**Hand-over note after the customer visit**

The customer runs packing and kitting benches where people handle jars, tools and boxes with handles. They want a six-axis collaborative robot arm with a five-finger left hand to work beside these people. On some shifts they will take the hand off and fit their own grippers. Plan for 1,000 a year.

**Arm**
- Reach 800 mm from shoulder to wrist centre.
- Payload 5 kg at the tool flange, the hand's weight included.
- Every arm axis turns at 150°/s or more. The base and the tool turn at least 300° each way.
- Returns to a taught point within ±0.05 mm at the flange.
- Arm and hand together under 30 kg, as two people lift it onto the bench.
- No cable outside the arm, because loops have caught on shelves.
- IP54: there is dust, and the benches are sprayed down.
- At an emergency stop or power cut the arm stays where it is and the hand keeps its hold.

**Hand**
- Reaches no more than 290 mm beyond the flange.
- Presses with at least 5 N at each fingertip with the fingers open.
- Trays and people will knock it. An open finger must take 30 N at its tip, from the front or the back, without harm to its drive.

**What it must fit**
- Bench plates with four M8 threads on a 140 mm circle and two 5 mm dowels on a 166 mm circle. The free area is 220 mm across, and the supply plug may stick out on one side.
- Grippers to ISO 9409-1-50-4-M6, with a 12-pin A-coded M12 plug: 24 V, three digital inputs, three outputs, two analogue inputs.
- Their control box: 48 V DC, 14 A at most, 180 W in typical work, EtherCAT and two stop lines, one of which supplies 24 V at up to 3 A, through one 12-pin M17 plug.

## Design

## What a stretched arm asks of each joint

The worst pose is the arm held out level. I split the reach into 380 mm of upper arm and 420 mm of forearm, with the flange 155 mm past the wrist centre. The payload then hangs 955 mm from the shoulder: 49 N × 0.955 m = 47 N m.

The arm's own weight adds to that. I estimate 3.0 kg for the upper arm, 5.7 kg at the elbow, 1.5 kg for the forearm, 3.3 kg at the wrist and 0.7 kg at the tool end. At the distances of their centres these make about 71 N m.

| Joints | Held against gravity | Rated / peak | Motor torque needed / given | Brake at the joint |
|---|---|---|---|---|
| J1, J2 | 118 N m (J2) | 140 / 204 N m | 140/101 = 1.39 / 1.8 N m | 2 × 101 = 202 N m |
| J3, J4 | 52 N m (J3) | 64 / 107 N m | 0.63 / 0.85 N m | 101 N m |
| J5, J6 | 9.5 N m (J5) | 14 / 36 N m | 0.14 / 0.3 N m | 30 N m |

The margin between motor torque needed and given covers gear losses only if the gears reach 1.39/1.8 = 77% efficiency. The maker's curves at 3,000 rpm have to confirm that, or the large and medium motors must grow. At 180°/s the large motors turn at 30 × 101 = 3,030 rpm, and they are wound for 3,100. The small ones run at 3,370 rpm for 200°/s, of 3,600.

## Choices that shape the arm and hand

| Question | Chosen | Alternative | Why it loses |
|---|---|---|---|
| Gear | strain wave, 101 to 1 | planetary, 1 arcmin of play | 955 mm × 0.00029 = 0.28 mm at the flange; 0.05 is allowed |
| Joint sizes | three, each used twice | the largest everywhere | about 2.8 kg more at the elbow and 5 kg at the wrist put J2 near 170 N m, over its rating, and the product at 33.5 kg |
| Housings | two joints in each, axes crossing | six single housings | six drive boards and covers instead of three, and more seams to seal |
| Links | attached from one side | forks | a fork needs a second bearing, and its root blocks the folding forearm |
| Finger drives | linear servos in the palm | a motor at each joint | a 36 mm servo does not fit a first link of 25 to 31 mm |
| Finger rod | can only pull | fixed to the finger | 30 N at the tip becomes about 490 N on a lead screw good for 140 N |

## One joint, built in three sizes

From the output inward come reducer, motor, brake, encoders and, behind the pitch joints, the drive board. A crossed roller bearing in the reducer carries the link. In J1 its rollers run on Ø90, so the level arm's 118 N m tilts it with a couple of about 1.3 kN.

Two magnetic rings face one encoder board. One reads the motor and the other the output, so wind-up in the gear is measured.

Eight M6 screws on Ø50 drive the upper arm. At 8 kN each, friction holds 8 × 8,000 × 0.15 × 0.025 = 240 N m, above the 204 N m peak, but not once uneven tightening costs over 15% of the preload. More preload would press too hard on the cast aluminium under the heads, so a hardened ring under them has to be worked out.

## Wires through joints that turn a full turn

The trunk passes through each joint's axis: a 17 mm bore in the large and medium joints, 13 mm in the small one. A ground tube keeps it off the spinning rotor. PTFE liners cover the tube's inside and rounded bushes its edges.

Through and behind J1, J4 and J6 about 260 mm of wire lies loose and loops round the axis, so a full turn is shared along it. Counting only the wire on the axis, I estimate 3,500° of twist per metre at J6, where the wire is good for 3,950. J1 is nearer its limit, at 2,300° of 2,550°, so the wires' life has to be tested. At the end of J6's travel the trunk also bends to an estimated 7.3 mm, where 9 is advised, so it needs a wider loop or less than 360° of travel there. Until then the harness is a replaceable wear part.

The supply allows 48 × 14 = 672 W. One shoulder joint at rated torque and full speed gives 140 × 3.14 = 440 W, so the path planner is set to keep the sum within the limit.

## Stopping without dropping anything

Spring-applied brakes close within 20 ms of losing 24 V. If the motors went dead at the same instant the arm would start to fall, so timers leave them their torque for another 0.2 to 0.3 s. In a full power cut only the brakes act, and a level arm first drops about 0.5 × 9.8 × 0.02² = 0.002 m, so the 48 V needs a reserve that bridges those 20 ms. The hand's lead screws and thumb worm lock themselves and keep the grip.

## A finger that survives knocks

Six servos move eleven joints: one for each digit and one to swing the thumb. A coupling link bends the middle joint along with the knuckle.

The rod pulls on a 10 mm lever. As an open finger starts to move, its second link turns 2.2 times as fast as the first, so the tip moves (31 + 2.2 × 61)/10 = 16.5 times as far as the rod. Rated pull less the spring gives (100 − 4)/16.5 = 5.8 N at the tip.

The rod pulls through a sleeve that slides on it, and a spring opens the finger. A knock on the back folds the finger and leaves the screw unloaded. A push on the pad of an open finger ends at a heel on the knuckle.

## Closing it to dust and spray

PTFE lip seals close the six turning gaps. Foam gaskets 1.5 mm thick are squeezed to 1 mm under the lids, where pads round the screws set the gap. The flange has blind holes and a sealed contact pad, so it stays closed without a tool. The hand takes 24 V and data through that pad and comes off without unplugging a cable.

There is no fan. Ribs in the covers touch the drive transistors through gap pads. At about 5 K/W, the shoulder's 9.5 W warms its board by some 47 K. That is 72 °C in a room at 25 °C, and people can touch the cover. Each drive is to take the cover's heat from a sensor on its board, and that of the housing from the currents of the motors that heat it. It must call over EtherCAT for a stop on the brakes before either passes the burn threshold of ISO 13732-1; how hot both get has to be measured, and the limits set by that.

## Pieces and how they are made

| Pieces | Material | Process at 1,000 a year | What it asks of the shape |
|---|---|---|---|
| Base, two links, three housings | A356, T6 | gravity die casting, sand cores in all but the base | walls 4 to 8 mm, draft, 1.5 mm of stock on machined faces |
| Module covers | A380 | pressure die casting | 2 mm walls, ribs along the pull |
| Caps, hatch, hand shells | PC-ABS | injection moulding | even walls, draft |
| Motor cases, tool end, collar | 6061-T6 | turning | round forms, holes along or square to the axis |
| Rotor shafts, output flanges | 42CrMo4 | turning; shafts ground | stepped seats |
| Palm frame, thumb bracket | 7075-T6 | laser cutting, drilled in a jig | flat blanks |
| Knuckles, finger links, thumb base | A356 | investment casting | pin holes reamed afterwards |
| Couplers | 301 spring stainless | laser cutting | flat, reamed eyes |
| Finger tips, thumb pad | silicone | moulding | glued seats |

Reducers, motors, brakes, bearings, seals, servos and connectors are bought.

## Putting it together and getting back in

Each actuator is built on the bench, then slid into its housing from the output end. The arm is joined from the base upward. The link screws are driven through openings that the caps, the hatch, the base floor and the tool flange later close. The wires are threaded section by section as the links are joined, and their plugs are pinned behind the pitch joints. The drive boards go in after the tool flange.

For service, a cover opens a drive board and a cap opens a link's screws. Four radial screws release the hand from its collar, and four M6 screws release the collar.

## Check against the brief

The model below has no glove for the hand, no pad in the palm, no yielding part in the finger rods, no hardened rings under the link screws, no reserve for the 48 V and no second processors or heat sensors on the drives; all seven must be in before release.

| Target | Verdict |
|---|---|
| Reach 800 mm | met: 380 + 420 |
| 5 kg at the flange | met for holding, with the load's centre at the flange: J2 needs 118 of 140 N m; full acceleration to be tested |
| 150°/s; 300° each way | met: 180°/s or more; 360° at base and tool |
| ±0.05 mm | to be tested |
| Under 30 kg | met: 25.7 kg |
| No outside cable | met from the base socket to the flange |
| IP54 | arm to be tested; hand missed, as it is open at the knuckles: a stretch glove sealed to the collar must close it. Its cut round the swinging thumb has to be worked out, and the 5 N and the fingers' opening by their weak springs tested with it on |
| Holds at a stop or power cut | to be tested, timers included; a full power cut misses by 2 mm or more until the 48 V is bridged |
| Hand within 290 mm | met: 32 + 134 + 31 + 61 = 258 mm |
| 5 N at the fingertips | to be tested: 5.8 N before friction |
| 30 N knock | to be tested, above all at the heel |
| Bench plate and free area | met: Ø176 foot, socket front 100 mm from the axis |
| Gripper flange and plug | met for grippers that centre in the recess, or on the Ø63 step by a ring up to 6.5 mm deep. With a step of 1.5 mm a 6 mm ring would strike the rim 4.5 mm before it seats, so the rim is turned back and its screws are sunk below it. The M12 socket has all the signals and 24 V at 0.6 A; what their grippers draw has to be asked |
| 48 V, 14 A | met only with the planner's limit |
| One 12-pin supply plug | met: 6 supply, 2 stop and 4 bus wires; the brakes take 6 × 0.4 = 2.4 A of the 3 A at 24 V |
| 180 W typical | to be tested |

Trade-offs, and what they leave open:
- J5 carries 5 kg only up to about 90 mm in front of the flange. Held in the hand 150 mm out, the limit is about 3.5 kg. Above that the path planner must keep the hand pointing down and the load must hang from a handle, as the fingertips press too lightly to hold a heavy jar from above. At what weight a jar slips has to be tried, and no heavier one lifted without a handle.
- A curled finger that is forced open still loads its lead screw. Half curled, about 12 N at the tip reaches the screw's 140 N, so the rod needs a part that yields to harder knocks.
- The coupler's slot splits each heel into two narrow cheeks. A 30 N push puts about 30 × 165/5.5 = 900 N on them, and the stress has to be worked out.
- The second finger links are long, so a closed index finger stops an estimated 22 mm short of the palm and thin rods stay loose. A tool could slip out and fall on someone, so a safe hold on thin tools is missed. The palm needs a soft pad that fills this gap, but the thumb's tip comes down on the same spot: the pad's shape has to be worked out, and whether the thumb still closes and jars still fit must be tried.
- Joint ranges are limited in software, without hard stops. With people in reach that is not enough, and safe work beside them is missed: each drive needs a second processor that checks range, speed and force by itself and makes all three drives close their brakes and then cut the motors' current. How one drive stops the other two has to be worked out, as the control box feeds both stop lines; the force of a blow has to be measured.

design.py (build123d, millimetres) builds the pieces and their assembly, and ends with product, the parts list, where each made piece names the folder of its shop programs. Its other words: bodies: what moves as one, the first standing still; joins: how the copies of a body hold; order: each copy with the way it comes from, and how far; show: about six seconds of the product at work; stands: false if it is held, hung or bolted down; mounted: what a wall, door or bench holds; yearly: how many are made in a year; spec: the ratings, loads, sizes and flows of such a product; tools: tool points with their payload; harnesses: wires and cables with their ends, holds and runs, cut to length. Part 1 of 4:

FILE: design.py
"""Six-axis collaborative arm of 800 mm reach, in three two-joint modules, with a five-finger left hand."""

import math
from dataclasses import dataclass
from functools import cache

from build123d import *


# Axes
SHOULDER_HEIGHT, UPPER_ARM, FOREARM, WRIST_TO_FLANGE = 220, 380, 420, 155
POSE = {1: 0, 2: 13, 3: -120, 4: 0, 5: -99, 6: 20}  # from the upright arm
TRAVEL = {1: 360, 2: 135, 3: 153, 4: 360, 5: 180, 6: 360}  # each way

# Fits and allowances
SEAM = 0.5  # between links that turn on each other
SLIP, BOND, PRESS, BEARING_PRESS, DOWEL_PRESS = 0.03, 0.05, 0.03, 0.01, 0.02  # on the diameter
EDGE = 0.4  # lead-in chamfers
STOCK = 1.5  # on the machined faces of castings
DRAFT = 2
PITCH = {2: 0.4, 2.5: 0.45, 3: 0.5, 4: 0.7, 5: 0.8, 6: 1, 8: 1.25}
CLEAR = {2: 2.4, 2.5: 2.9, 3: 3.4, 4: 4.5, 5: 5.5, 6: 6.6, 8: 9}
HEAD = {2: 3.8, 2.5: 4.5, 3: 5.5, 4: 7, 5: 8.5, 6: 10}  # ISO 4762
KEY = {2: 1.5, 2.5: 2, 3: 2.5, 4: 3, 5: 4, 6: 5}
TAP_LEAD = 1.6  # pitches that a bottoming tap runs on past the end of its screw
BOARD = 1.6
RATIO = 101  # flexspline held, output at the circular spline


@dataclass(eq=False)
class Bolts:
    """A circle of socket screws."""

    m: float
    length: float
    count: int
    circle: float
    start: float = 0

    def spots(self):
        return [polar(self.circle / 2, self.start + 360 * k / self.count) for k in range(self.count)]


@dataclass(eq=False)
class Actuator:
    """One size of joint. Its z runs out of the housing from the seat of the motor case; the leads leave at +x."""

    size: int
    od: float
    bore: float  # free for cables
    flange: float  # of the motor case
    brim: float  # of the flexspline
    race: tuple  # crossed roller bearing: diameter at the rollers, width
    spline: tuple  # circular spline: outside, pitch diameter, width
    boss: tuple  # output flange: pilot diameter, thickness
    link_face: float
    link_wall: float
    link_hole: float
    pocket: float  # of the link, at its floor
    case_d: float
    stator: tuple  # outside, inside, stack, end winding
    rotor_bore: float
    bearing: tuple  # number, bore, outside, width
    tail: tuple  # the same for the bearing on the output tube
    seal_d: float
    brake: tuple  # diameter, length, N m
    post: float  # length of the encoder board's standoffs
    dowel: float
    flange_bolts: Bolts
    spline_bolts: Bolts
    link_bolts: Bolts
    plate_bolts: Bolts
    posts: Bolts
    motor: tuple  # N m, rpm, A rms in each of the three phases
    leads: tuple  # of the motor: wire size, plug, radius of their notch, wires to a phase
    rating: tuple  # rated and peak N m, degrees a second

    def __post_init__(self):
        self.race_front = self.flange + self.brim + self.race[1]
        self.spline_front = self.race_front + 1 + self.spline[2]
        self.output = self.spline_front + self.boss[1]
        self.link_back = self.output + self.link_wall
        self.stack_front = -self.stator[3]
        self.stack_rear = self.stack_front - self.stator[2]
        self.case_rear = self.stack_rear - self.stator[3] - 3
        self.plate_rear = self.case_rear - PLATE
        self.rear_bearing = self.plate_rear + PLATE_FLOOR + SPRING
        self.encoder = self.plate_rear - BRAKE_EAR - self.post
        self.tail_bearing = self.encoder + CODE_GAP + CODE_RING[2] + 0.5
        self.tail_middle, self.shaft_rear = self.tail_bearing + self.tail[3] / 2, self.tail_bearing + self.tail[3] + 0.5
        self.hub_front, self.hub_r = self.shaft_rear + HUB_GRIP, self.tail[2] / 2 + 1.2
        self.output_ring = self.encoder - BOARD - CODE_GAP
        self.tube_d, self.tube_end_d, self.tube_rear = self.tail[1], self.bore + 2, self.output_ring - RING_HUB[1]
        self.journal = self.bearing[1] - 1  # both ends of the rotor shaft
        self.lead_r = (self.stator[0] + self.stator[1]) / 4
        self.dowel_at = (-self.link_bolts.circle / 2, 0)
        self.tie_at = (self.boss[0] / 2 + 3, 0)
        self.spot_face = self.link_bolts.circle + HEAD[self.link_bolts.m] + 1
        self.seat_thread = self.flange_bolts.length - self.race_front + 1.5
        self.seat_depth = self.seat_thread + 4.5
        self.link_thread = round(self.link_bolts.length - self.link_wall + TAP_LEAD * PITCH[self.link_bolts.m], 1)
        self.seal_groove = (self.od + 2 * JOINT_SEAL[0], self.link_face + SEAL_LIP, self.link_face + SEAL_LIP + JOINT_SEAL[1] + 0.3)
        self.case_seal, self.output_seal, self.tube_seal = self.race[0] + 3, self.spline[1] + 1, self.tube_d - 1  # bores of the O-rings
        self.head_room = (self.od + 1, self.race_front + self.flange_bolts.m + 1)
        self.board_r = self.posts.circle / 2 + 4


def polar(r, angle):
    return r * math.cos(math.radians(angle)), r * math.sin(math.radians(angle))


# The three actuators
PLATE, PLATE_FLOOR, SPRING, PILOT, BRAKE_EAR = 4, 1.5, 1, 2, 2
# The front bearing locates the rotor. Its two clips take the wave generator's thrust, 164 N at most, with 0.1 of end play
FRONT_BEARING, CLIP, CLIP_GROOVE = 3, (1.6, 0.65), (0.45, 0.7)  # radial size, width
# Each code ring has a master track of 32 pole pairs and a nonius track of 31; the two rings face opposite sides of the encoder board
CODE_RING, CODE_TRACK, READ_HEAD, AIR_GAP = (20, 34.5, 1.1), 13.5, 0.9, 0.5  # bore, outside, thickness; radius between the tracks
CODE_GAP = READ_HEAD + AIR_GAP
RING_HUB, RING_SCREW = (3, 3.9, 0.6), (2, 2.7)  # the output ring's hub: wall, depth, lip; its set screw: thread, place
HUB_GRIP, TUBE_STOP, RACE_THREAD = 4.5, 1.5, 10
# The tail bearing floats: its inner ring slides on the output tube, over an O-ring that seals the fit and keeps the ring from creeping
TAIL_PLAY, TUBE_CORD, TUBE_GROOVE = 0.03, 0.6, (0.9, 0.47)  # on the diameter; the groove's width and depth
# The reducer is centred by the motor case's spigot in its brim, and centres the output flange by that flange's skirt
CASE_SPIGOT, SKIRT, DOWEL_DEPTH = 2.5, (1.5, 3), 6  # the skirt's wall and length
FACE_CORD, FACE_GROOVE = 1, (1.5, 0.75)  # an O-ring closes each end of the grease room; the groove's width and depth
RING_SUNK = FACE_GROOVE[1] - FACE_CORD / 2
JOINT_SEAL = (1.5, 2.2, 0.3)  # radial size, width, thickness of its lips
EDGE_BUSH, BUSH_FLANGE, LINER = (1, 5), (2.5, 1), 0.4  # wall and length in the bore; reach and thickness; the liner's wall
SHAFT_SEAL, SEAL_LIP = 4, 0.8  # the shaft seal's width; the lip that keeps the joint seal in its groove
TIE_MOUNT, TIE_FLOOR, MOUNT_POST, BASE_POST = (8, 10, 6), 1.5, 6, 20
P_CLIP, TOP_POST = (1, 6, 5), 8  # wall, width, from the screw to the cable; the standoff between a pitch joint's clip and the drive
LARGE = Actuator(
    size=25, od=110, bore=17, flange=3.5, brim=4.5, race=(90, 18), spline=(86, 63, 10), boss=(68, 11),
    link_face=21.5, link_wall=7, link_hole=32, pocket=102, case_d=94, stator=(85, 63, 20, 6), rotor_bore=51,
    bearing=(6805, 25, 37, 7), tail=(6704, 20, 27, 4), seal_d=32, brake=(66, 16, 2), post=20, dowel=4,
    flange_bolts=Bolts(4, 35, 12, 102, 15), spline_bolts=Bolts(4, 20, 12, 77, 15), link_bolts=Bolts(6, 14, 8, 50, 22.5),
    plate_bolts=Bolts(2, 8, 4, 89.5, 45), posts=Bolts(3, 6, 3, 74, 60), motor=(1.8, 3100, 11), rating=(140, 204, 180),
    leads=("AWG20", "JST VH", 4.5, 2))
MEDIUM = Actuator(
    size=20, od=90, bore=17, flange=2.5, brim=4.5, race=(73, 16), spline=(70, 51, 8), boss=(54, 9),
    link_face=19, link_wall=6, link_hole=30, pocket=82, case_d=78, stator=(70, 51, 14, 5), rotor_bore=40,
    bearing=(6805, 25, 37, 7), tail=(6704, 20, 27, 4), seal_d=32, brake=(52, 11, 1), post=15, dowel=4,
    flange_bolts=Bolts(3, 30, 12, 84, 15), spline_bolts=Bolts(3, 16, 12, 62, 15), link_bolts=Bolts(5, 12, 8, 40, 22.5),
    plate_bolts=Bolts(2, 8, 4, 74, 45), posts=Bolts(3, 6, 3, 60, 60), motor=(0.85, 3100, 5.3), rating=(64, 107, 180),
    leads=("AWG20", "JST VH", 4, 1))
SMALL = Actuator(
    size=14, od=70, bore=13, flange=2.5, brim=4, race=(54, 12.5), spline=(50, 36, 6), boss=(37, 9),
    link_face=15.5, link_wall=4, link_hole=19, pocket=55, case_d=58, stator=(50, 35, 12, 4), rotor_bore=26,
    bearing=(6704, 20, 27, 4), tail=(6702, 15, 21, 4), seal_d=26, brake=(38, 11, 0.3), post=15, dowel=3,
    flange_bolts=Bolts(3, 25, 8, 64, 22.5), spline_bolts=Bolts(3, 16, 8, 44, 22.5), link_bolts=Bolts(4, 10, 6, 28, 30),
    plate_bolts=Bolts(2, 8, 4, 54, 45), posts=Bolts(3, 6, 3, 46, 60), motor=(0.3, 3600, 2.4), rating=(14, 36, 200),
    leads=("AWG24", "JST PHD", 3.5, 2))
ACTUATORS = (LARGE, MEDIUM, SMALL)


@dataclass(eq=False)
class Module:
    """A two-joint housing. Its axes cross at the origin: the roll joint leaves along +z, the pitch joint along -y."""

    name: str
    actuator: Actuator
    neck: tuple  # radius, distance to the next link, width of the bright ring
    head: tuple  # the same for the pitch joint
    wall: float
    rim: tuple  # the cover's seat: y of its middle, half width, half length, slant
    crown: tuple  # the cover's round face: y, radius; how far its flank draws in
    screws: tuple  # of the cover, in degrees round the rim from the neck
    board: tuple  # the drive: radius, length of its standoffs
    fets: tuple  # pitch of a joint's six MOSFETs, thickness of the cover's rib over them
    clip: float  # bore of the clip that holds the trunk behind the pitch joint

    def __post_init__(self):
        self.neck_face = self.neck[1] - SEAM - self.neck[2]
        self.head_face = self.head[1] - SEAM - self.head[2]
        self.roll = Plane((0, 0, self.neck[1] - self.actuator.link_face), (0, 1, 0), (0, 0, 1)).location
        self.pitch = Plane((0, self.actuator.link_face - self.head[1], 0), (0, 0, -1), (0, -1, 0)).location
        self.seat = Plane((0, self.rim[0], 0), (-1, 0, 0), (0, *polar(1, -self.rim[3])))  # its y points to the neck
        self.lugs = [(polar(self.rim[1] - LUG_INSET, 90 + a)[0], polar(self.rim[2] - LUG_INSET, 90 + a)[1]) for a in self.screws]
        self.fet_row = round(0.6 * self.board[0] - 2.7, 1)
        self.clip_post = self.board[1] - TOP_POST - 2 * P_CLIP[0]
        drive = self.pitch * Pos(0, 0, self.actuator.encoder - 2 * BOARD - self.board[1]) * Rot(180, 0, 0)
        self.ribs = [self.seat.location.inverse() * drive * Pos(BRIDGE_X, side * self.fet_row, RIB_GAP) for side in (1, -1)]


LUG_INSET, LUG_R, LUG_DEPTH, LUG_THREAD = 6, 4.5, 10, 6
RIM_LIP = (1.2, 3)  # width, thickness
GASKET, GASKET_GAP, GASKET_WIDTH, LID_PAD = 1.5, 1, 3.2, 5.2  # pads round the screws stop each lid at a squeeze of a third
RIM_BAND = 1  # the lids' upright edge, which takes the gate
COVER_WALL, COVER_SCREW, NOTCH_R = 2, 3, 3.5
BRIDGE_X, RIB_GAP, HEAT_PAD = -1.4, 2.1, 1.5  # the ribs end 1.1 above the MOSFETs and squeeze their pads by a quarter
SHOULDER = Module("Shoulder", LARGE, (59, 146, 18), (60, 65, 4), 6.5, (41, 62, 64, 18), (76, 52, 1.5), (0, 120, 240), (47, 20), (6, 3.5), 4)
ELBOW = Module("Elbow", MEDIUM, (47.5, 133, 13), (48.5, 53, 4), 5.5, (35, 49.5, 51, 20), (66, 41, 1.5), (0, 120, 240), (36, 18), (4.2, 3.2), 4)
WRIST = Module("Wrist", SMALL, (37.5, 108, 8), (38.5, 50, 4), 4, (24, 40, 44, 25), (51, 33, 2.5), (0, 180), (28, 16), (4.2, 3.2), 3.5)
MODULES = (SHOULDER, ELBOW, WRIST)

# Base
BASE_TOP = SHOULDER_HEIGHT - SHOULDER.neck[1]
FOOT_R, FOOT_H, BASE_WALL = 88, 24, 8
BASE_FLARE = [(84, 32), (73.5, 44), (65, 58), (60, BASE_TOP)]  # radius, height
FOOT_BOLTS = Bolts(8, 25, 4, 140, 45)
POCKET_FLOOR, POCKET_R, POCKET_SPREAD, FOOT_SPOT = 11, 8, 14, 15
FOOT_DOWELS, FOOT_DOWEL = Bolts(6, 8, 2, 166), 5
FLOOR_SCREWS, FLOOR_R, FLOOR_SEAT, FLOOR_SHEET = Bolts(3, 6, 4, 112, 45), 61, 4, 1.5
INLET_HEIGHT, INLET_SEAT, INLET_SPOT, INLET_THREAD = 15, 86, 22, (16, 1.5)

# Upper arm. Each level: y and radius at the shoulder, y and radius at the elbow, the angle at which the flank
# leaves the hubs, and the share of the full width
ARM_LEVELS = [(-66, 60, -54, 48.4, 40, 0.62), (-73, 60.4, -60, 48.7, 16, 0.88), (-88, 60.7, -73, 48.9, 4, 1),
              (-106, 59, -89, 47, 6, 0.97), (-120, 56, -102, 44.2, 17, 0.83), (-127, 53.5, -108, 42.3, 38, 0.56)]
ARM_WIDTHS = [(110, 53, 0.14), (190, 46, 0.48), (270, 40, 0.85)]  # place along the arm, half width, share of the step in y
ARM_WALL, ARM_PAD = 8, 1
SHOULDER_CAP, ELBOW_CAP, WRIST_CAP = (52, 10), (41, 11), (33, 7)  # radius, height
CAP_SCREW_INSET, CAP_LEDGE = 7, 4

# Forearm. Each row: place along it, half width, near side, far side, fullness of the section
FORE_ROWS = [(131.5, 48.6, -48.6, 48.6, 2), (152, 48.8, -49, 60, 2.05), (175, 48, -49, 70, 2.15), (200, 44, -42, 75, 2.3),
             (230, 37, -12, 78, 2.5), (262, 31, 18, 80, 2.6), (300, 27.5, 31, 82, 2.7), (340, 26.5, 34, 84, 2.7),
             (380, 29, 34, 86, 2.7), (420, 35, 34, 87, 2.7)]
SCOOP = [(-62, 172), (-39, 181), (-6, 197), (26, 220), (40, 246), (47, 290), (50, 340), (51, 400), (51, 470)]  # y, z of the hollow flank
SCOOP_CROWN, FORE_WALL, FORE_EDGE = 4, 5.5, 3
FORE_HUB = [(39, 50), (38.6, 68), (35, 92)]  # radius, y
FORE_PORT, FORE_PORT_SIZE = Location((0, 76, FOREARM - 31), (-40, 0, 0)), (24, 10)
TIE_BAR, TIE_BAR_D = Location((0, 56, 222), (-33, 0, 0)), 6  # cast across the beam behind the hatch; the trunk is tied to it aslant
HATCH_R, HATCH_SCREWS, HATCH_SLANT, HATCH_LEDGE, HATCH_GAP = 38, 30, 31, 3, 0.3
HATCH_HEIGHT, HATCH_HOLLOW = 4.5, 230  # in its middle, and the radius of its dished face
HATCH_SEAT = Plane((0, -5.5, 194), (1, 0, 0), (0, *polar(1, 90 + HATCH_SLANT)))

# Tool end, measured from the wrist centre. The flange is ISO 9409-1-50-4-M6; tools centre in its recess, which takes a spigot of 6, or on its boss, which takes a ring as deep
TOOL_R, TOOL_SPLIT, FLANGE_R, FLANGE_WALL, TOOL_ROOM = 43, 130, 42, 11, 66
FLANGE_BOLTS, FLANGE_RECESS, FLANGE_BOSS, FLANGE_DOWEL = Bolts(6, 12, 4, 50, 45), (31.5, 6.5), (63, 6.5), 6
FLANGE_THREAD, FLANGE_DOWEL_DEPTH = 8, 6.5  # all five holes are blind
CONTACT_THREAD, CONTACT_HEAD, CONTACT_GRIP, CONTACT_PITCH = (12, 1), (15, 1), 6, 1.3  # the contacts between flange and hand
PAD_SEAT = FLANGE_RECESS[1] + CONTACT_HEAD[1]  # the pad's head is sunk flush with the recess's floor
PAD_GRIP = FLANGE_WALL - PAD_SEAT
TOOL_BOLTS = Bolts(3, 20, 6, 75, 45)
TOOL_SINK, TOOL_SHOULDER = 11, 120
TOOL_SEAL, TOOL_GROOVE = (67, 1), (1.5, 0.8)  # bore and cord; width and depth
TOOL_BOARD_R, TOOL_SPACER, TOOL_POST_THREAD, SHORT_POST = 31, 3, 6.5, 5
TRUNK_CLIP = 3  # its bore
TRUNK_CLIP_AT = (-22, -TRUNK_CLIP / 2 - P_CLIP[2])
SIDE_HEIGHT, SIDE_SEAT, SOCKET_AT, BUTTONS_AT = 140, 41, -45, (-105, -165)
COLLAR_D, COLLAR_H, COLLAR_FLOOR, COLLAR_SPIGOT, COLLAR_DOWEL_DEPTH = 64, 32, 5.5, 5, 8
COLLAR_BORE = 14
COLLAR_OVAL, COLLAR_OVAL_HEIGHT, COLLAR_OVAL_FLOOR = (18, 7), 5, 30  # sunk into its back
COLLAR_SCREWS, COLLAR_SCREW_HEIGHT, COLLAR_SCREW_SEAT = (0, 90, 180, 270), 22, 28
STUB_D, STUB_H, STUB_BORE, TONGUE = 44, 16, CONTACT_THREAD[0] - CONTACT_THREAD[1], (-14, 22)  # the tongue's back and height

# Hand: z along the fingers, x toward the thumb, y out of the palm. Each row: z, half width, back, palm, fullness
PALM_ROWS = [(0, 31, -21, 23, 3), (4, 37, -22, 24, 3.2), (12, 43, -22.5, 25, 3.5), (26, 47.5, -22, 25, 4),
             (50, 49, -20.5, 24, 4.5), (80, 48.5, -18, 22.5, 5), (105, 47.5, -15.5, 20.5, 5), (132, 46.5, -12, 18, 5)]
SHELL = 1.6
FINGER_PITCH = 25
# Each finger: place across, knuckle, first link, second link
FINGERS = {"index": (1.5, 129, 25, 61), "middle": (0.5, 134, 31, 61), "ring": (-0.5, 129, 31, 51), "little": (-1.5, 119, 25, 42)}
WEBS = {1: 107, 0: 107, -1: 101}  # place across, and root of each gap between the fingers
WEB_LEVELS = [(-19, 11), (-12, 6.6), (-6, 4.7), (0, 4), (9, 4.3), (14, 5.1), (23, 8.2)]  # y, half width of a gap
HOOD_GAP, PALM_GAP = 8, 14  # from each knuckle back to the two shells
THUMB_LINKS, THUMB_SPREAD, THUMB_CURL = (30, 32), 28, 18
SWING_AXIS = (25, 12)
THUMB = Plane((65, SWING_AXIS[1], 53), (0, 1, 0), (polar(1, THUMB_SPREAD)[1], 0, polar(1, THUMB_SPREAD)[0])).location
THUMB_ROWS = [(-54, 6, -5, 11, 2.5), (-51, 9.5, -8.5, 14.5, 2.8), (-42, 11.5, -12, 16, 2.8), (-28, 11.5, -13, 16, 2.8),
              (-16, 11, -12, 15.5, 2.8), (-10, 10, -11, 14.5, 2.8)]
THUMB_CREASES, THUMB_CREASE = (-13, -17, -21), (1.5, 0.5)  # between the ribs round the ball of the thumb; width and depth
THUMB_RECESS, THUMB_HUB = (12, 57), (11, 40, 56)  # x and z of its walls; diameter, from, to
FINGER_BUILD, THUMB_BUILD = (7, 7, 6, 6), (10, 9.5, 8.5, 8)  # half width, radius at the knuckle, middle joint and tip
TIP, TIP_PEG = 14, (6, 7)
BACK_SCREWS, BACK_PANEL = [(-13, 7), (13, 7)], (76, 28, 16, 0.7)  # the raised panel's width, start, corner radius and height
LIGHT_RING, LIGHT_WIDTH, LIGHT_AT = (26, 13), 2, (-20.4, 18)  # round the hand's button; y and z of its seat
LIGHT_PROUD, LIGHT_FLANGE, SWITCH_HEIGHT, SWITCH_GAP = 2.4, (1.1, 1), 1.9, 0.15  # from the seat; width and thickness
FINGER_NOTCHES = (3, 3, 0.9)  # on both flanks above the middle joint: count, pitch, radius
BACK_FLATS = (0.7, 0.25)  # along the backs of the two links, below the radius of each one's root

# Inside the hand. In a finger's frame the knuckle is the origin, y the palm side and z its length
PIN, FORK, FORK_SLOT, COUPLER, SIDE_PLAY = 2, 8.6, 1.9, 1.5, 0.15
LEVER_ANGLE, CRANK, CRANK_ANGLE, ANCHOR_ANGLE, EYE_R = 37, 5, 20, 145, 2.2
ANCHOR_PIN = polar(CRANK, ANCHOR_ANGLE)
LINK_WEB = (-4.7, 6)  # y of the channel's floor in a first link; z of its end, which meets the fork's heel when the finger is straight
THUMB_SWING = 80
FRAME_FACE, FRAME_SHEET, FRAME_TAB, THUMB_LEAD_HEIGHT = -3.5, 4, 10, 28
TAB_END, KNUCKLE_SCREW, KNUCKLE_DOWELS, KNUCKLE_FOOT, PIN_LEAD = -6.3, -13, (-8.8, -17.2), (-19.5, 6), 2.6
PUSHER_WIDTH, PUSHER_NOSE, PUSHER_ROD, PUSHER_THREAD, ROD_SCREW = 10, (5.6, 1.5), 3, 4.5, (2, 5)
SLEEVE_HEAD, SLEEVE_BORE, SLEEVE_FLOOR, SLEEVE_SLOT, SLEEVE_PLAY = (8, 5), 4, 3, 3.4, 0.1  # diameter and length; the slot between its centres
RETURN_SPRING = (7, 0.6)  # outside, wire
SERVO, SERVO_FRONT, SERVO_SHAFT, SERVO_SCREWS = (12, 22, 22), 59, (4, 13), (5, 17)
HUB_PIN, HUB_PIN_AT = (1.5, 10), 51
BRACKET, BRACKET_R, BRACKET_FOOT, BRACKET_SCREWS, BRACKET_THREAD = 6, 4.5, (15, 10), (18.5, 26), 7  # thickness; x of the foot's toe, its height
FRAME_SCREWS = [(x, z) for x in (-5.5, 5.5) for z in (6, 16)]
BACK_BOSSES, PALM_POSTS = [(-25, 74), (0, 74)], [(-25, 90), (0, 90), (-22, 14)]
HAND_BOARD, HAND_POSTS = (-15, 41, 46, 36), [(-34, 27), (4, 27), (-34, 45)]  # x, z, width, height
HAND_BOARD_NOTCH = (-31.5, 50)  # x and z of the corner that the little finger's pusher takes
BUTTON_BOARD, BUTTON_SCREWS, BUTTON_LEAD = (0, 23, 34, 20), [(-13, 18), (13, 18)], (-25, 66, 7)  # the lead's hole in the frame: x, z, diameter


@dataclass(eq=False)
class Pusher:
    """A digit's linear servo. Its rod only pulls, by a sleeve that slides on it, and a spring opens the digit:
    a knock on the back folds the digit and leaves the lead screw unloaded."""

    size: tuple  # height, length, catalogue stroke
    seat: float  # y of its foot
    front: float
    axis: float  # y of its rod
    screws: tuple
    lever: float
    stroke: float
    spring: tuple  # active coils, free length
    swings: tuple  # of the knuckle, the middle joint and the coupler, until the sleeve lands on the servo's nose

    def __post_init__(self):
        self.pin, self.give = polar(self.lever, LEVER_ANGLE), self.stroke + 0.2
        self.sleeve_rear = self.front + PUSHER_NOSE[1] + self.give
        self.rod_end, self.shoulder = self.sleeve_rear + SLEEVE_FLOOR, round(self.pin[1] - SLEEVE_HEAD[1] / 2, 1)
        self.lead = (0, self.seat + self.size[0], self.front - self.size[1] + 5)
        self.screw_seats = [(0, self.seat - FRAME_SHEET, z) for z in self.screws]


# The springs press with 4 N open and 8 N curled. Rated, a long finger's tip gives 6 N open and 9 N half curled, and 12 N at the peak
FINGER_PUSHER = Pusher((18, 36, 16), FRAME_FACE, -32, 11, (-42, -62), 12.5, 15.6, (20, 55), (78, 73.5, 74))
THUMB_PUSHER = Pusher((16.5, 30, 10), -4, -19, 8, (-25, -43), 9, 4.4, (12, 32), (31.5, 34, 33.5))  # its stroke ends just before the tip meets the palm


# ---------------------------------------------------------------- sketches and bodies that many pieces share

UP, DOWN = (Align.CENTER, Align.CENTER, Align.MIN), (Align.CENTER, Align.CENTER, Align.MAX)
CUT = Mode.SUBTRACT
FLIP = Rot(180, 0, 0)
LEAN = math.tan(math.radians(DRAFT))


def broken(profile, size=EDGE):
    """A closed (radius, z) profile with its square outside corners chamfered."""
    corners = [Vector(*p) for p in profile]
    ring = list(zip(corners[-1:] + corners[:-1], corners, corners[1:] + corners[:1]))
    sense, out = sum(a.cross(b).Z for a, b, _ in ring), []
    for a, b, c in ring:
        into, onward = (b - a).normalized(), (c - b).normalized()
        if into.cross(onward).Z * sense > 0 and abs(into.dot(onward)) < 1e-6:
            cut = min(size, 0.6 * (b - a).length, 0.6 * (c - b).length)
            out += [b - into * cut, b + onward * cut]
        else:
            out.append(b)
    return [(p.X, p.Y) for p in out]


def ring_profile(bore, outside, z0, z1, edge=EDGE):
    corners = [(bore / 2, z0), (outside / 2, z0), (outside / 2, z1), (bore / 2, z1)]
    return broken(corners, edge) if edge else corners


def half_section(profile):
    """The sketch that is revolved about z."""
    with BuildSketch(Plane.XZ) as sketch:
        with BuildLine():
            Polyline(*profile, close=True)
        make_face()
    return sketch.sketch


def turned(profile):
    with BuildPart() as body:
        revolve(half_section(profile), Axis.Z)
    return body.part


def section(z, half, y0, y1, fullness, mid=None):
    """A rounded outline across z, widest at mid: fullness 2 is an ellipse, 5 nearly square."""
    mid, points = (y0 + y1) / 2 if mid is None else mid, []
    for k in range(32):
        c, s = polar(1, 360 * k / 32 - 90)
        reach = (abs(c) ** fullness + abs(s) ** fullness) ** (-1 / fullness)
        points.append(Vector(half * c * reach, mid + s * reach * (y1 - mid if s > 0 else mid - y0), z))
    return Wire([Edge.make_spline(points, periodic=True, parameters=list(range(33)))])


def lofted(rows, wall=0, mid=None):
    """A smooth body through rows, or with wall the room inside it."""
    return Solid.make_loft([section(z, half - wall, y0 + wall, y1 - wall, n, mid) for z, half, y0, y1, n in rows])


def u_outline(r, length, spread=0):
    """Half a circle about the origin, whose sides run on along +x."""
    a, b = Vector(*polar(r, 90 + spread)), Vector(*polar(r, -90 - spread))
    c, d = b + Vector(*polar(length, -spread)), a + Vector(*polar(length, spread))
    return Wire([Edge.make_three_point_arc(a, (-r, 0, 0), b), Edge.make_line(b, c), Edge.make_line(c, d), Edge.make_line(d, a)])


def notch(r, z0, z1, length=14, spread=0, lean=LEAN):
    """A drafted pocket round a screw, open toward +x; r is its radius at z = 0."""
    return Solid.make_loft([Pos(0, 0, z) * u_outline(r + lean * z, length, spread) for z in (z0, z1)], ruled=True)


def outward(spots, z=0):
    """Places at the spots, each with its x pointing away from the middle."""
    return [Location((x, y, z), (0, 0, math.degrees(math.atan2(y, x)))) for x, y in spots]


def facing(origin, way, x_dir=None):
    """A place whose z points the given way."""
    return Plane(origin, x_dir, way).location


def radial(angle, r, z):
    return facing((*polar(r, angle), z), (*polar(1, angle), 0), (0, 0, 1))


def palmward(x, y, z, side=1):
    """A place in the hand whose z points out of the palm (1) or out of the back (-1)."""
    return facing((x, y, z), (0, side, 0), (1, 0, 0))


def across(y, z, x=0):
    """A place on a finger's pin."""
    return facing((x, y, z), (1, 0, 0), (0, 1, 0))


def at(spots, z):
    return [Pos(x, y, z) for x, y in spots]


def drill_depth(m, depth, bottoming=False):
    return depth + (1.5 if bottoming else 3) * PITCH[m]


@cache
def tapped(m, depth, bottoming=False):
    """A blind thread below z = 0, and the end of its drilled hole."""
    core, end = (m - PITCH[m]) / 2, -drill_depth(m, depth, bottoming)
    return turned([(0, 0), (m / 2, 0), (m / 2, -depth), (core, -depth), (core, end), (0, end)])


def rod(d, z0, z1, d1=None):
    """A plain or tapered cylinder on z."""
    return turned([(0, z0), (d / 2, z0), ((d1 or d) / 2, z1), (0, z1)])


def wrapped(circles, plane=Plane.YZ):
    """The outline of a band laid round circles (u, v, radius), which are listed counter-clockwise."""
    edges, lines = [], []
    for (u0, v0, r0), (u1, v1, r1) in zip(circles, circles[1:] + circles[:1]):
        angle = math.degrees(math.atan2(v1 - v0, u1 - u0) - math.acos((r0 - r1) / math.hypot(u1 - u0, v1 - v0)))
        lines.append(angle)
        edges.append(Edge.make_line(Vector(u0, v0) + polar(r0, angle), Vector(u1, v1) + polar(r1, angle)))
    for (u, v, r), start, end in zip(circles, lines[-1:] + lines[:-1], lines):
        edges.append(Edge.make_three_point_arc(*(Vector(u, v) + polar(r, start + share * ((end - start) % 360)) for share in (0, 0.5, 1))))
    return plane * Face(Wire(edges))


# ---------------------------------------------------------------- outer shapes of the arm


@cache
def module_body(m, wall=0):
    """Neck, head and cover seat blended into one body, with stock on its three ends; with wall, the room inside."""

    def quarter(centre, reach, half, full=0.5523):
        side = Vector(half, 0, 0)
        return [centre + reach, centre + reach + side * full, centre + reach * full + side, centre + side]

    past = STOCK + (1 if wall else 0)
    neck_r, head_r, rim_w, rim_l = (r - wall for r in (m.neck[0], m.head[0], *m.rim[1:3]))
    y, z, slant = Vector(0, 1, 0), Vector(0, 0, 1), m.seat.y_dir
    # Each mouth: middle, way out, reach toward the next mouth, half width
    neck = (z * (m.neck_face + past), z, y * -neck_r, neck_r)
    head = (y * -(m.head_face + past), -y, z * -head_r, head_r)
    rim = (m.seat.origin + m.seat.z_dir * past, m.seat.z_dir, slant * rim_l, rim_w)
    # Each saddle between two mouths: the guide points on its two sides, and how full it is
    throat, chin = m.head_face - m.neck[0], m.seat.origin + slant * rim_l
    top = (rim[0] - rim[2] + head[0] + head[2]) / 2
    saddles = [(Vector(0, 0.5 - neck_r, head_r + 4 + throat), Vector(0, -neck_r - throat / 3, head_r), 0.66),
               (top - y * 8, top + y * 8, 0.5523),
               (chin + Vector(0, -1, 1), Vector(0, (neck_r + chin.Y) / 2 - 2, chin.Z + 10), 0.66)]
    pole, half, patches = Vector(0, -3, 3), (neck_r + head_r + rim_w) / 3, []
    for a, b, (before, after, full) in zip((neck, head, rim), (head, rim, neck), saddles):
        ridge = quarter(pole, (before + after) / 2 - pole, half, full)
        steps = [q - p for p, q in zip(ridge, ridge[1:])]
        slide = (a[1] + b[1]).dot(steps[2]) / steps[2].dot(steps[2])
        across = (before - after) / 2
        for (centre, way, reach, width), side in ((a, 1), (b, -1)):
            mouth = quarter(centre, reach * side, width)
            guides = [across * side, across * side + steps[0] * (slide / 3),
                      (a[1] - b[1]).normalized() * (12 * side) + steps[1] * (2 * slide / 3), way * 2]
            near = [p + g for p, g in zip(ridge, guides)]
            far = [(p + q) / 2 if way is rim[1] else p + way * ((q - p).dot(way) / 2) for p, q in zip(mouth, near)]
            for flip in (1, -1):
                patches.append(Face.make_bezier_surface([[(flip * p.X, p.Y, p.Z) for p in row] for row in (mouth, far, near, ridge)]))
    for centre, way, _, _ in (neck, head, rim):
        edges = [e for patch in patches[:12] for e in patch.edges() if all(abs((e @ t - centre).dot(way)) < 1e-6 for t in (0, 0.5, 1))]
        patches.append(Face(Wire(edges)))
    return Solid(Shell(patches)).fix()


@cache
def cover_body(m, wall=0):
    """A wedge from the slanted seat up to a round face square to the pitch axis, on the seat's plane."""
    crown_y, crown_r, inset = m.crown
    crown = m.seat.location.inverse() * Plane((0, crown_y - wall, 0), (-1, 0, 0), (0, 1, 0)).location
    flank = Location((0, inset, GASKET_GAP + (crown_y - m.rim[0]) / 3), (-m.rim[3] / 3, 0, 0))
    with BuildPart() as body:
        with BuildSketch(Plane.XY.offset(GASKET_GAP + RIM_BAND)) as rim:
            Ellipse(m.rim[1] - 1.1 * wall, m.rim[2] - 1.1 * wall)
        with BuildSketch(Plane(flank)):
            Ellipse(m.rim[1] - 0.7 * inset - wall, m.rim[2] - 1.2 * inset - wall)
        with BuildSketch(Plane(crown * Rot(0, 0, 90))):
            Circle(crown_r - 0.6 * wall)
        loft()
        extrude(rim.sketch, -RIM_BAND)
        fillet(body.faces().filter_by(Plane(crown)).edges(), 3.5 - wall)
        with Locations(crown):  # sunk middle
            Cone(0.76 * crown_r - 1, 0.76 * crown_r, 0.8, align=DOWN, mode=CUT)
    return body.part


@cache
def cap_body(cap, wall=0):
    r, height = cap[0] - wall, cap[1] - wall
    with BuildPart() as body:
        revolve(half_section([(0, GASKET_GAP), (r, GASKET_GAP), (r - RIM_BAND * LEAN, GASKET_GAP + RIM_BAND),
                              (r - height * math.tan(math.radians(10)), height), (0, height)]), Axis.Z)
        fillet(body.edges().filter_by(GeomType.CIRCLE).sort_by(Axis.Z)[-1], 3 - wall)
    return body.part


@cache
def base_body(wall=0):
    """The bell, with stock below and above; with wall, the room inside."""
    foot = (FOOT_R - FOOT_H * LEAN - wall, FOOT_H - wall / 2)
    flare = [(r - wall, z - wall / 2) for r, z in BASE_FLARE]
    flare[-1] = (flare[-1][0], BASE_TOP + STOCK)
    with BuildPart() as body:
        with BuildSketch(Plane.XZ):
            with BuildLine():
                Polyline(flare[-1], (0, flare[-1][1]), (0, -STOCK), (FOOT_R - wall, -STOCK), foot)
                Spline(foot, *flare, tangents=[(-LEAN, 1), (-0.2, 1)])
            make_face()
        revolve(axis=Axis.Z)
    return body.part


@cache
def upper_arm_body(wall=0):
    """Two round hubs and the waisted beam between them, lofted across its depth; with wall, the room inside."""
    first, last, outlines = ARM_LEVELS[0], ARM_LEVELS[-1], []
    for y0, r0, y1, r1, leave, share in ARM_LEVELS:
        inward = wall * (2 * (y0 - first[0]) / (last[0] - first[0]) - 1)
        y0, y1, r0, r1 = y0 + inward, y1 + inward, r0 - wall, r1 - wall
        c, s = polar(1, leave)
        start, end = Vector(r0 * c, y0, r0 * s), Vector(r1 * c, y1, UPPER_ARM - r1 * s)
        waist = [Vector((half - wall) * share, y0 + (y1 - y0) * ease, z) for z, half, ease in ARM_WIDTHS]
        ways = [Vector(-s, 0, c) * (100 * c), Vector(s, 0, c) * (100 * c)]
        flank = Edge.make_spline([start, *waist, end], ways, parameters=list(range(5)), scale=False)
        outlines.append([Edge.make_three_point_arc((-start.X, y0, start.Z), (0, y0, -r0), start), flank,
                         Edge.make_three_point_arc(end, (0, y1, UPPER_ARM + r1), (-end.X, y1, end.Z)), flank.mirror(Plane.YZ)])
    faces = list(Shell.make_loft([Wire(edges) for edges in outlines]).faces())
    for lower, right, upper, left in (outlines[0], outlines[-1]):
        faces += [Face(Wire([arc, Edge.make_line(arc @ 1, arc @ 0)])) for arc in (lower, upper)]
        faces.append(Face.make_surface_from_curves(right, left))
    return Solid(Shell(faces)).fix()


@cache
def scoop(wall=0):
    """What is cut from the forearm to let the wrist swing past; its face is slightly crowned."""
    line = Edge.make_spline([Vector(0, y, z) for y, z in SCOOP])
    sections = []
    for x, sunk in ((-60, SCOOP_CROWN), (0, 0), (60, SCOOP_CROWN)):
        points = [line @ (k / 16) + Vector(x, 0, 0) + (line % (k / 16)).cross(Vector(1, 0, 0)) * (sunk + wall) for k in range(17)]
        corners = [points[-1], Vector(x, -80, points[-1].Z), Vector(x, -80, points[0].Z), points[0]]
        sections.append(Wire([Edge.make_spline(points, parameters=list(range(17))), *(Edge.make_line(a, b) for a, b in zip(corners, corners[1:]))]))
    return Solid.make_loft(sections)


@cache
def forearm_body():
    """Round root, offset beam and wrist hub, with stock on the three faces."""
    (r0, y0), middle, (r1, y1) = FORE_HUB
    with BuildPart() as body:
        add(lofted(FORE_ROWS))
        add(scoop(), mode=CUT)
        fillet([e for e in body.edges(Select.LAST) if e.bounding_box().size.Z > 100 and abs(e.center().X) > 5], FORE_EDGE)
        with BuildSketch(Plane((0, 0, FOREARM), (0, 0, 1), (-1, 0, 0))):
            with BuildLine():
                ThreePointArc((r0, y0 - STOCK), middle, (r1, y1 + STOCK))
                Polyline((r1, y1 + STOCK), (0, y1 + STOCK), (0, y0 - STOCK), (r0, y0 - STOCK))
            make_face()
        revolve(axis=Axis((0, 0, FOREARM), (0, 1, 0)))
    return body.part


# ---------------------------------------------------------------- outer shapes of the hand


def back_panel():
    """The raised field on the back of the hand, which runs out over the knuckles."""
    width, start, corner, height = BACK_PANEL
    with BuildPart() as panel:
        for y, grow in ((-5, 2), (-25, 0)):
            with BuildSketch(Plane(palmward(0, y, start + 100, -1))):
                RectangleRounded(width + grow, 200 + grow, corner + grow / 2)
        loft()
        add(Pos(0, -height, -1) * lofted(PALM_ROWS, mid=2), mode=Mode.INTERSECT)
    return panel.part


def oval(grow, z0, z1, taper=1):
    """A drafted body whose outline lies by grow outside the light ring's."""
    sizes = lambda z: (size + 2 * (grow - taper * LEAN * z) for size in LIGHT_RING)
    with BuildPart() as body:
        for z in (z0, z1):
            with BuildSketch(Plane.XY.offset(z)):
                SlotOverall(*sizes(z))
        loft(ruled=True)
    return body.part


@cache
def shell_body(side, wall=0):
    """The back (-1) or the palm (1) of the hand with the webs between its knuckles; with wall, the room inside."""
    levels = [(y or -side * (0.5 + wall), r + wall) for y, r in WEB_LEVELS if y * side >= 0]
    with BuildPart() as body:
        add(Pos(0, 0, wall) * lofted(PALM_ROWS, wall, mid=-2 * side))
        if wall:  # open at the wrist
            extrude(body.faces().sort_by(Axis.Z)[0], 2 * wall)
        elif side < 0:
            add(back_panel())
        split(bisect_by=Plane.ZX.offset(-side * wall / 2), keep=Keep.TOP if side > 0 else Keep.BOTTOM)
        for place, root in WEBS.items():
            planes = [(Plane((place * FINGER_PITCH, y, root + min(r for _, r in WEB_LEVELS)), (0, 0, 1), (0, 1, 0)), r) for y, r in levels]
            add(Solid.make_loft([plane * u_outline(r, 40) for plane, r in planes]), mode=CUT)
    return body.part


# ---------------------------------------------------------------- castings

# Where each link meets its actuators, in the link's own frame; x is the way in which the cable leaves
BASE_SOCKET = facing((0, 0, BASE_TOP + LARGE.link_face), (0, 0, -1), (0, 1, 0))
ARM_SOCKETS = [(LARGE, facing((0, LARGE.link_face - SHOULDER.head[1], 0), (0, -1, 0), (0, 0, 1))),
               (MEDIUM, facing((0, MEDIUM.link_face - ELBOW.head[1], UPPER_ARM), (0, -1, 0), (0, 0, -1)))]
FORE_SOCKETS = [(MEDIUM, ELBOW.roll), (SMALL, facing((0, WRIST.head[1] - SMALL.link_face, FOREARM), (0, 1, 0), (0, 0, -1)))]
TOOL_SOCKET = Pos(0, 0, WRIST.neck[1] - SMALL.link_face)
ARM_CAPS = [(SHOULDER_CAP, palmward(0, ARM_LEVELS[-1][0] - ARM_PAD, 0, -1)), (ELBOW_CAP, palmward(0, ARM_LEVELS[-1][2] - ARM_PAD, UPPER_ARM, -1))]
FORE_CAP = palmward(0, FORE_HUB[-1][1], FOREARM)
INLET = radial(90, INLET_SEAT, INLET_HEIGHT)
HATCH_LUGS = [(HATCH_SCREWS, 0), (-HATCH_SCREWS, 0)]


def cap_lugs(cap):
    return [(side * (cap[0] - CAP_SCREW_INSET), 0) for side in (1, -1)]


def cast_pocket(a):
    """The reducer's pocket in a link and the cable hole, as cast."""
    floor, hole = a.output - PILOT - 1, a.link_hole / 2 - STOCK
    mouth = a.link_face - STOCK - 1
    return turned([(0, mouth), (a.od / 2 - 1, mouth), (a.pocket / 2, floor - 2), (a.pocket / 2 - 2, floor), (hole, floor),
                   (hole - 0.6, a.link_back + 2), (0, a.link_back + 2)])


def socket_boss(a):
    """The metal round that pocket."""
    back, corner = a.link_back + 1, a.pocket / 2 + 0.5
    return turned([(0, 0), (a.od / 2 + 6, 0), (a.od / 2 + 6, back - (a.od / 2 + 6 - corner)), (corner, back), (0, back)])


def seal_seat(a):
    """The joint seal's groove and the room for the screw heads behind it, as (radius, z)."""
    (groove_d, z0, z1), (room_d, room_z) = a.seal_groove, a.head_room
    return [(room_d / 2, z0), (groove_d / 2, z0), (groove_d / 2, z1), (room_d / 2, z1), (room_d / 2, room_z)]


@cache
def socket_cuts(a, tie=True):
    """What is machined there: seal groove, room for the screw heads, pilot, cable hole, spot face and holes."""
    floor, lead = a.output - PILOT, a.spline[0] / 2 + 1
    with BuildPart() as cuts:
        revolve(half_section([
            (0, a.link_face - 3), (a.head_room[0] / 2, a.link_face - 3), *seal_seat(a), (lead, a.head_room[1]), (lead, floor),
            (a.boss[0] / 2 + EDGE, floor), (a.boss[0] / 2, floor + EDGE), (a.boss[0] / 2, a.output), (a.link_hole / 2, a.output),
            (a.link_hole / 2, a.link_back), (a.spot_face / 2, a.link_back), (a.spot_face / 2, a.link_back + 4), (0, a.link_back + 4)]), Axis.Z)
        holes = [(a.link_bolts.spots(), CLEAR[a.link_bolts.m]), ([a.dowel_at], a.dowel + SLIP)] + [([a.tie_at], 3)] * tie
        for spots, d in holes:
            with Locations(at(spots, 0)):
                add(rod(d, floor - 1, a.link_back + 2))
    return cuts.part


def opening(r, lugs, depth):
    """The way in under a cap, between its two screw lugs."""
    with BuildPart() as way:
        with BuildSketch(Plane.XY.offset(-depth)):
            Circle(r)
        extrude(amount=depth + 14)
        with Locations(outward(lugs)):
            add(notch(LUG_R, -depth - 1, STOCK + 3, lean=0), mode=CUT)
    return way.part


def lug():
    return notch(LUG_R - 0.5, -LUG_DEPTH, STOCK + 2, length=16, lean=0)


@cache
def base_blank():
    with BuildPart() as blank:
        add(base_body())
        with Locations(outward(FOOT_BOLTS.spots(), POCKET_FLOOR + 1)):
            add(notch(POCKET_R, 0, BASE_TOP, 30, POCKET_SPREAD, LEAN / 2), mode=CUT)
        add(BASE_SOCKET * cast_pocket(LARGE), mode=CUT)
    return blank.part


@cache
def base_room():
    with BuildPart() as room:
        add(Pos(0, 0, -0.5) * base_body(BASE_WALL))
        add(BASE_SOCKET * socket_boss(LARGE), mode=CUT)
        with Locations(outward(FOOT_BOLTS.spots())):  # walls of the bolt pockets
            add(notch(POCKET_R + 4.5, -3, BASE_TOP, 30, POCKET_SPREAD), mode=CUT)
        with Locations(outward(FLOOR_SCREWS.spots() + FOOT_DOWELS.spots())):  # bosses
            add(notch(5, -3, BASE_TOP, 12), mode=CUT)
    return room.part


def make_base():
    with BuildPart() as base:
        add(base_blank())
        add(base_room(), mode=CUT)
        Box(200, 200, BASE_TOP, align=UP, mode=Mode.INTERSECT)
        add(BASE_SOCKET * socket_cuts(LARGE), mode=CUT)
        with Locations(at(FOOT_BOLTS.spots(), POCKET_FLOOR)):
            add(rod(CLEAR[FOOT_BOLTS.m], -POCKET_FLOOR - 1, 1), mode=CUT)
            add(rod(FOOT_SPOT, 0, 2), mode=CUT)
        add(rod(2 * FLOOR_R + 1, -1, FLOOR_SEAT), mode=CUT)
        with Locations([place * FLIP for place in at(FLOOR_SCREWS.spots(), FLOOR_SEAT)]):
            add(tapped(FLOOR_SCREWS.m, LUG_THREAD), mode=CUT)
        with Locations(at(FOOT_DOWELS.spots(), 0)):
            add(rod(FOOT_DOWEL, -1, FOOT_DOWELS.length), mode=CUT)
        with Locations(INLET):
            add(rod(INLET_THREAD[0], -14, 1), mode=CUT)
            add(rod(INLET_SPOT, 0, 5), mode=CUT)
    return base.part


def floor_outline():
    """The sheet that guards the cable in the base."""
    with BuildSketch() as outline:
        Circle(FOOT_R - BASE_WALL - 1)
        with Locations(outward(FOOT_BOLTS.spots())):
            add(Face(u_outline(POCKET_R + 5.5, 30, POCKET_SPREAD)), mode=CUT)
        with Locations(outward(FOOT_DOWELS.spots())):
            Circle(6, mode=CUT)
        Circle(FLOOR_R)
        with Locations(FLOOR_SCREWS.spots()):
            Circle(CLEAR[FLOOR_SCREWS.m] / 2, mode=CUT)
    return outline.sketch


def make_base_floor():
    with BuildPart() as floor:
        extrude(floor_outline(), FLOOR_SHEET)
    return floor.part


@cache
def module_core(m):
    """The room in a housing as cast: the actuators' two seats and the cover's lugs stand into it."""
    a = m.actuator
    with BuildPart() as core:
        add(module_body(m, m.wall))
        for place, (r, _, ring) in ((m.roll, m.neck), (m.pitch, m.head)):
            add(place * rod(2 * r - 2, -a.seat_depth, 40), mode=CUT)
            end = a.link_face - ring + 14
            add(place * turned([(0, -a.seat_depth - 1), (a.case_d / 2 - STOCK, -a.seat_depth - 1), (a.case_d / 2 - STOCK, STOCK),
                                (a.od / 2 - STOCK, STOCK), (a.od / 2 - STOCK, end), (0, end)]))
        with BuildSketch(m.seat.offset(-RIM_LIP[1])):  # a lip stiffens the cover's seat
            Ellipse(m.rim[1] + 4, m.rim[2] + 4)
            Ellipse(m.rim[1] - m.wall - RIM_LIP[0], m.rim[2] - m.wall - RIM_LIP[0], mode=CUT)
        extrude(amount=RIM_LIP[1] + STOCK + 2, mode=CUT)
        with Locations([m.seat.location * place for place in outward(m.lugs)]):
            add(lug(), mode=CUT)
    return core.part


def make_housing(m):
    a = m.actuator
    with BuildPart() as housing:
        add(module_body(m))
        add(module_core(m), mode=CUT)
        for place, (r, _, ring) in ((m.roll, m.neck), (m.pitch, m.head)):
            face, mouth = a.link_face - SEAM - ring, a.od / 2 + 0.2
            add(place * turned([(0, -a.seat_depth - 1), (a.case_d / 2, -a.seat_depth - 1), (a.case_d / 2, -EDGE), (a.case_d / 2 + EDGE, 0),
                                (mouth, 0), (mouth, face), (r + 10, face), (r + 10, face + 5), (0, face + 5)]), mode=CUT)
            with Locations([place * spot for spot in at(a.flange_bolts.spots(), 0)]):
                add(tapped(a.flange_bolts.m, a.seat_thread), mode=CUT)
        add(m.seat.location * rod(2 * m.rim[2] + 16, 0, 5), mode=CUT)
        with Locations([m.seat.location * spot for spot in at(m.lugs, 0)]):
            add(tapped(COVER_SCREW, LUG_THREAD), mode=CUT)
    return housing.part


def make_shoulder_housing():
    return make_housing(SHOULDER)


def make_elbow_housing():
    return make_housing(ELBOW)


def make_wrist_housing():
    return make_housing(WRIST)


def upper_arm_blank(stock=0):
    """The beam with a pad at each joint face and under each cap."""
    with BuildPart() as blank:
        add(upper_arm_body())
        for (a, place), r in zip(ARM_SOCKETS, ARM_LEVELS[0][1:4:2]):
            add(place * rod(2 * r - 0.6, a.link_face - stock, a.link_face + ARM_PAD + 1))
        for cap, place in ARM_CAPS:
            add(place * rod(2 * cap[0] + 1, -ARM_PAD - 1, stock))
    return blank.part

@cache
def upper_arm_core():
    with BuildPart() as core:
        add(upper_arm_body(ARM_WALL))
        for (a, socket), (cap, seat) in zip(ARM_SOCKETS, ARM_CAPS):
            add(socket * socket_boss(a), mode=CUT)
            add(socket * cast_pocket(a))
            with Locations([seat * place for place in outward(cap_lugs(cap))]):
                add(lug(), mode=CUT)
            add(seat * opening(cap[0] - CAP_LEDGE, cap_lugs(cap), ARM_PAD + ARM_WALL + 1))
    return core.part


def make_upper_arm():
    with BuildPart() as arm:
        add(upper_arm_blank())
        add(upper_arm_core(), mode=CUT)
        for (a, socket), (cap, seat) in zip(ARM_SOCKETS, ARM_CAPS):
            add(socket * socket_cuts(a), mode=CUT)
            with Locations([seat * spot for spot in at(cap_lugs(cap), 0)]):
                add(tapped(COVER_SCREW, LUG_THREAD), mode=CUT)
    return arm.part


@cache
def forearm_core():
    (_, y0), _, (r1, y1) = FORE_HUB
    with BuildPart() as core:
        add(lofted(FORE_ROWS, FORE_WALL))
        add(scoop(FORE_WALL), mode=CUT)
        with BuildSketch(HATCH_SEAT.offset(-FORE_WALL)):  # the ledge under the hatch
            Ellipse(HATCH_R + 12, HATCH_R + 4.5)
        extrude(amount=20, mode=CUT)
        add(FORE_CAP * rod(2 * (WRIST_CAP[0] - CAP_LEDGE) - 1, y0 - y1, -2))
        with BuildSketch(Plane(FORE_PORT)):  # the cable's way from the beam into the hub
            SlotOverall(*FORE_PORT_SIZE)
        extrude(amount=11, both=True)
        add(TIE_BAR * across(0, 0) * rod(TIE_BAR_D, -50, 50), mode=CUT)
        with Locations([HATCH_SEAT.location * p for p in outward(HATCH_LUGS)] + [FORE_CAP * p for p in outward(cap_lugs(WRIST_CAP))]):
            add(lug(), mode=CUT)
        for a, socket in FORE_SOCKETS:
            add(socket * socket_boss(a), mode=CUT)
            add(socket * cast_pocket(a))
        add(HATCH_SEAT.location * opening(HATCH_R - HATCH_LEDGE, HATCH_LUGS, FORE_WALL + 3))
        add(FORE_CAP * opening(WRIST_CAP[0] - CAP_LEDGE, cap_lugs(WRIST_CAP), 4))
    return core.part


def make_forearm():
    with BuildPart() as arm:
        add(forearm_body())
        add(forearm_core(), mode=CUT)
        for a, socket in FORE_SOCKETS:
            add(socket * rod(a.od + 12, a.link_face - 5, a.link_face), mode=CUT)
            add(socket * socket_cuts(a, tie=a is SMALL), mode=CUT)
        add(FORE_CAP * rod(90, 0, 5), mode=CUT)
        with BuildSketch(HATCH_SEAT):
            Circle(HATCH_R + HATCH_GAP)
        extrude(amount=12, mode=CUT)
        with Locations([HATCH_SEAT.location * p for p in at(HATCH_LUGS, 0)] + [FORE_CAP * p for p in at(cap_lugs(WRIST_CAP), 0)]):
            add(tapped(COVER_SCREW, LUG_THREAD), mode=CUT)
    return arm.part


# ---------------------------------------------------------------- covers, caps, gaskets and bright rings

SCREW_SEAT = GASKET_GAP + COVER_WALL
# Under each lid: half width, half length, screws
GASKETS = {**{f"{m.name} cover": (*m.rim[1:3], m.lugs) for m in MODULES},
           **{f"{m.name} cap": (cap[0], cap[0], cap_lugs(cap)) for m, cap in zip(MODULES, (SHOULDER_CAP, ELBOW_CAP, WRIST_CAP))},
           "Forearm hatch": (HATCH_R, HATCH_R, HATCH_LUGS)}


def gasket_outline(lid):
    width, length, lugs = GASKETS[lid]
    oval = lambda inset, mode: Circle(width - inset, mode=mode) if width == length else Ellipse(width - inset, length - inset, mode=mode)
    with BuildSketch() as outline:
        oval(0, Mode.ADD)
        oval(GASKET_WIDTH + 0.2, CUT)
        with Locations(outward(lugs)):
            add(Face(u_outline(LID_PAD / 2 + GASKET_WIDTH + 0.2, 10)))
            Circle(LID_PAD / 2 + 0.2, mode=CUT)
        oval(0.2, Mode.INTERSECT)
    return outline.sketch


def make_gasket(lid):
    """Closed-cell foam, drawn at its free thickness."""
    with BuildPart() as gasket:
        extrude(gasket_outline(lid), GASKET)
    return gasket.part


def lid_pad():
    return rod(LID_PAD, 0, GASKET_GAP, LID_PAD + 2 * GASKET_GAP * LEAN)


def lid_forms(outer, inner, lugs):
    """A moulded lid's outside, with a notch, a pad and a hole at each screw, and the room under it."""
    with BuildPart() as outside:
        add(outer)
        with Locations(outward(lugs)):
            add(lid_pad())
            add(notch(NOTCH_R, SCREW_SEAT, 60), mode=CUT)
            add(rod(CLEAR[COVER_SCREW], -1, SCREW_SEAT + 1), mode=CUT)
    with BuildPart() as room:
        add(inner)
        with Locations(outward(lugs)):
            add(notch(NOTCH_R + COVER_WALL - 0.4, -1, 60), mode=CUT)
    return outside.part, room.part


def hollowed(outside, room):
    with BuildPart() as piece:
        add(outside)
        add(room, mode=CUT)
    return piece.part


def heat_rib(m, tip, height=45):
    """From a row of MOSFETs along the die's pull up into the crown."""
    length, thick, taper = 6 * m.fets[0], m.fets[1], 2 * height * LEAN
    return Solid.make_loft([(Pos(0, 0, z) * tip * RectangleRounded(length + grow, thick + grow, 1 + grow / 2)).wire() for z, grow in ((0, 0), (height, taper))], ruled=True)
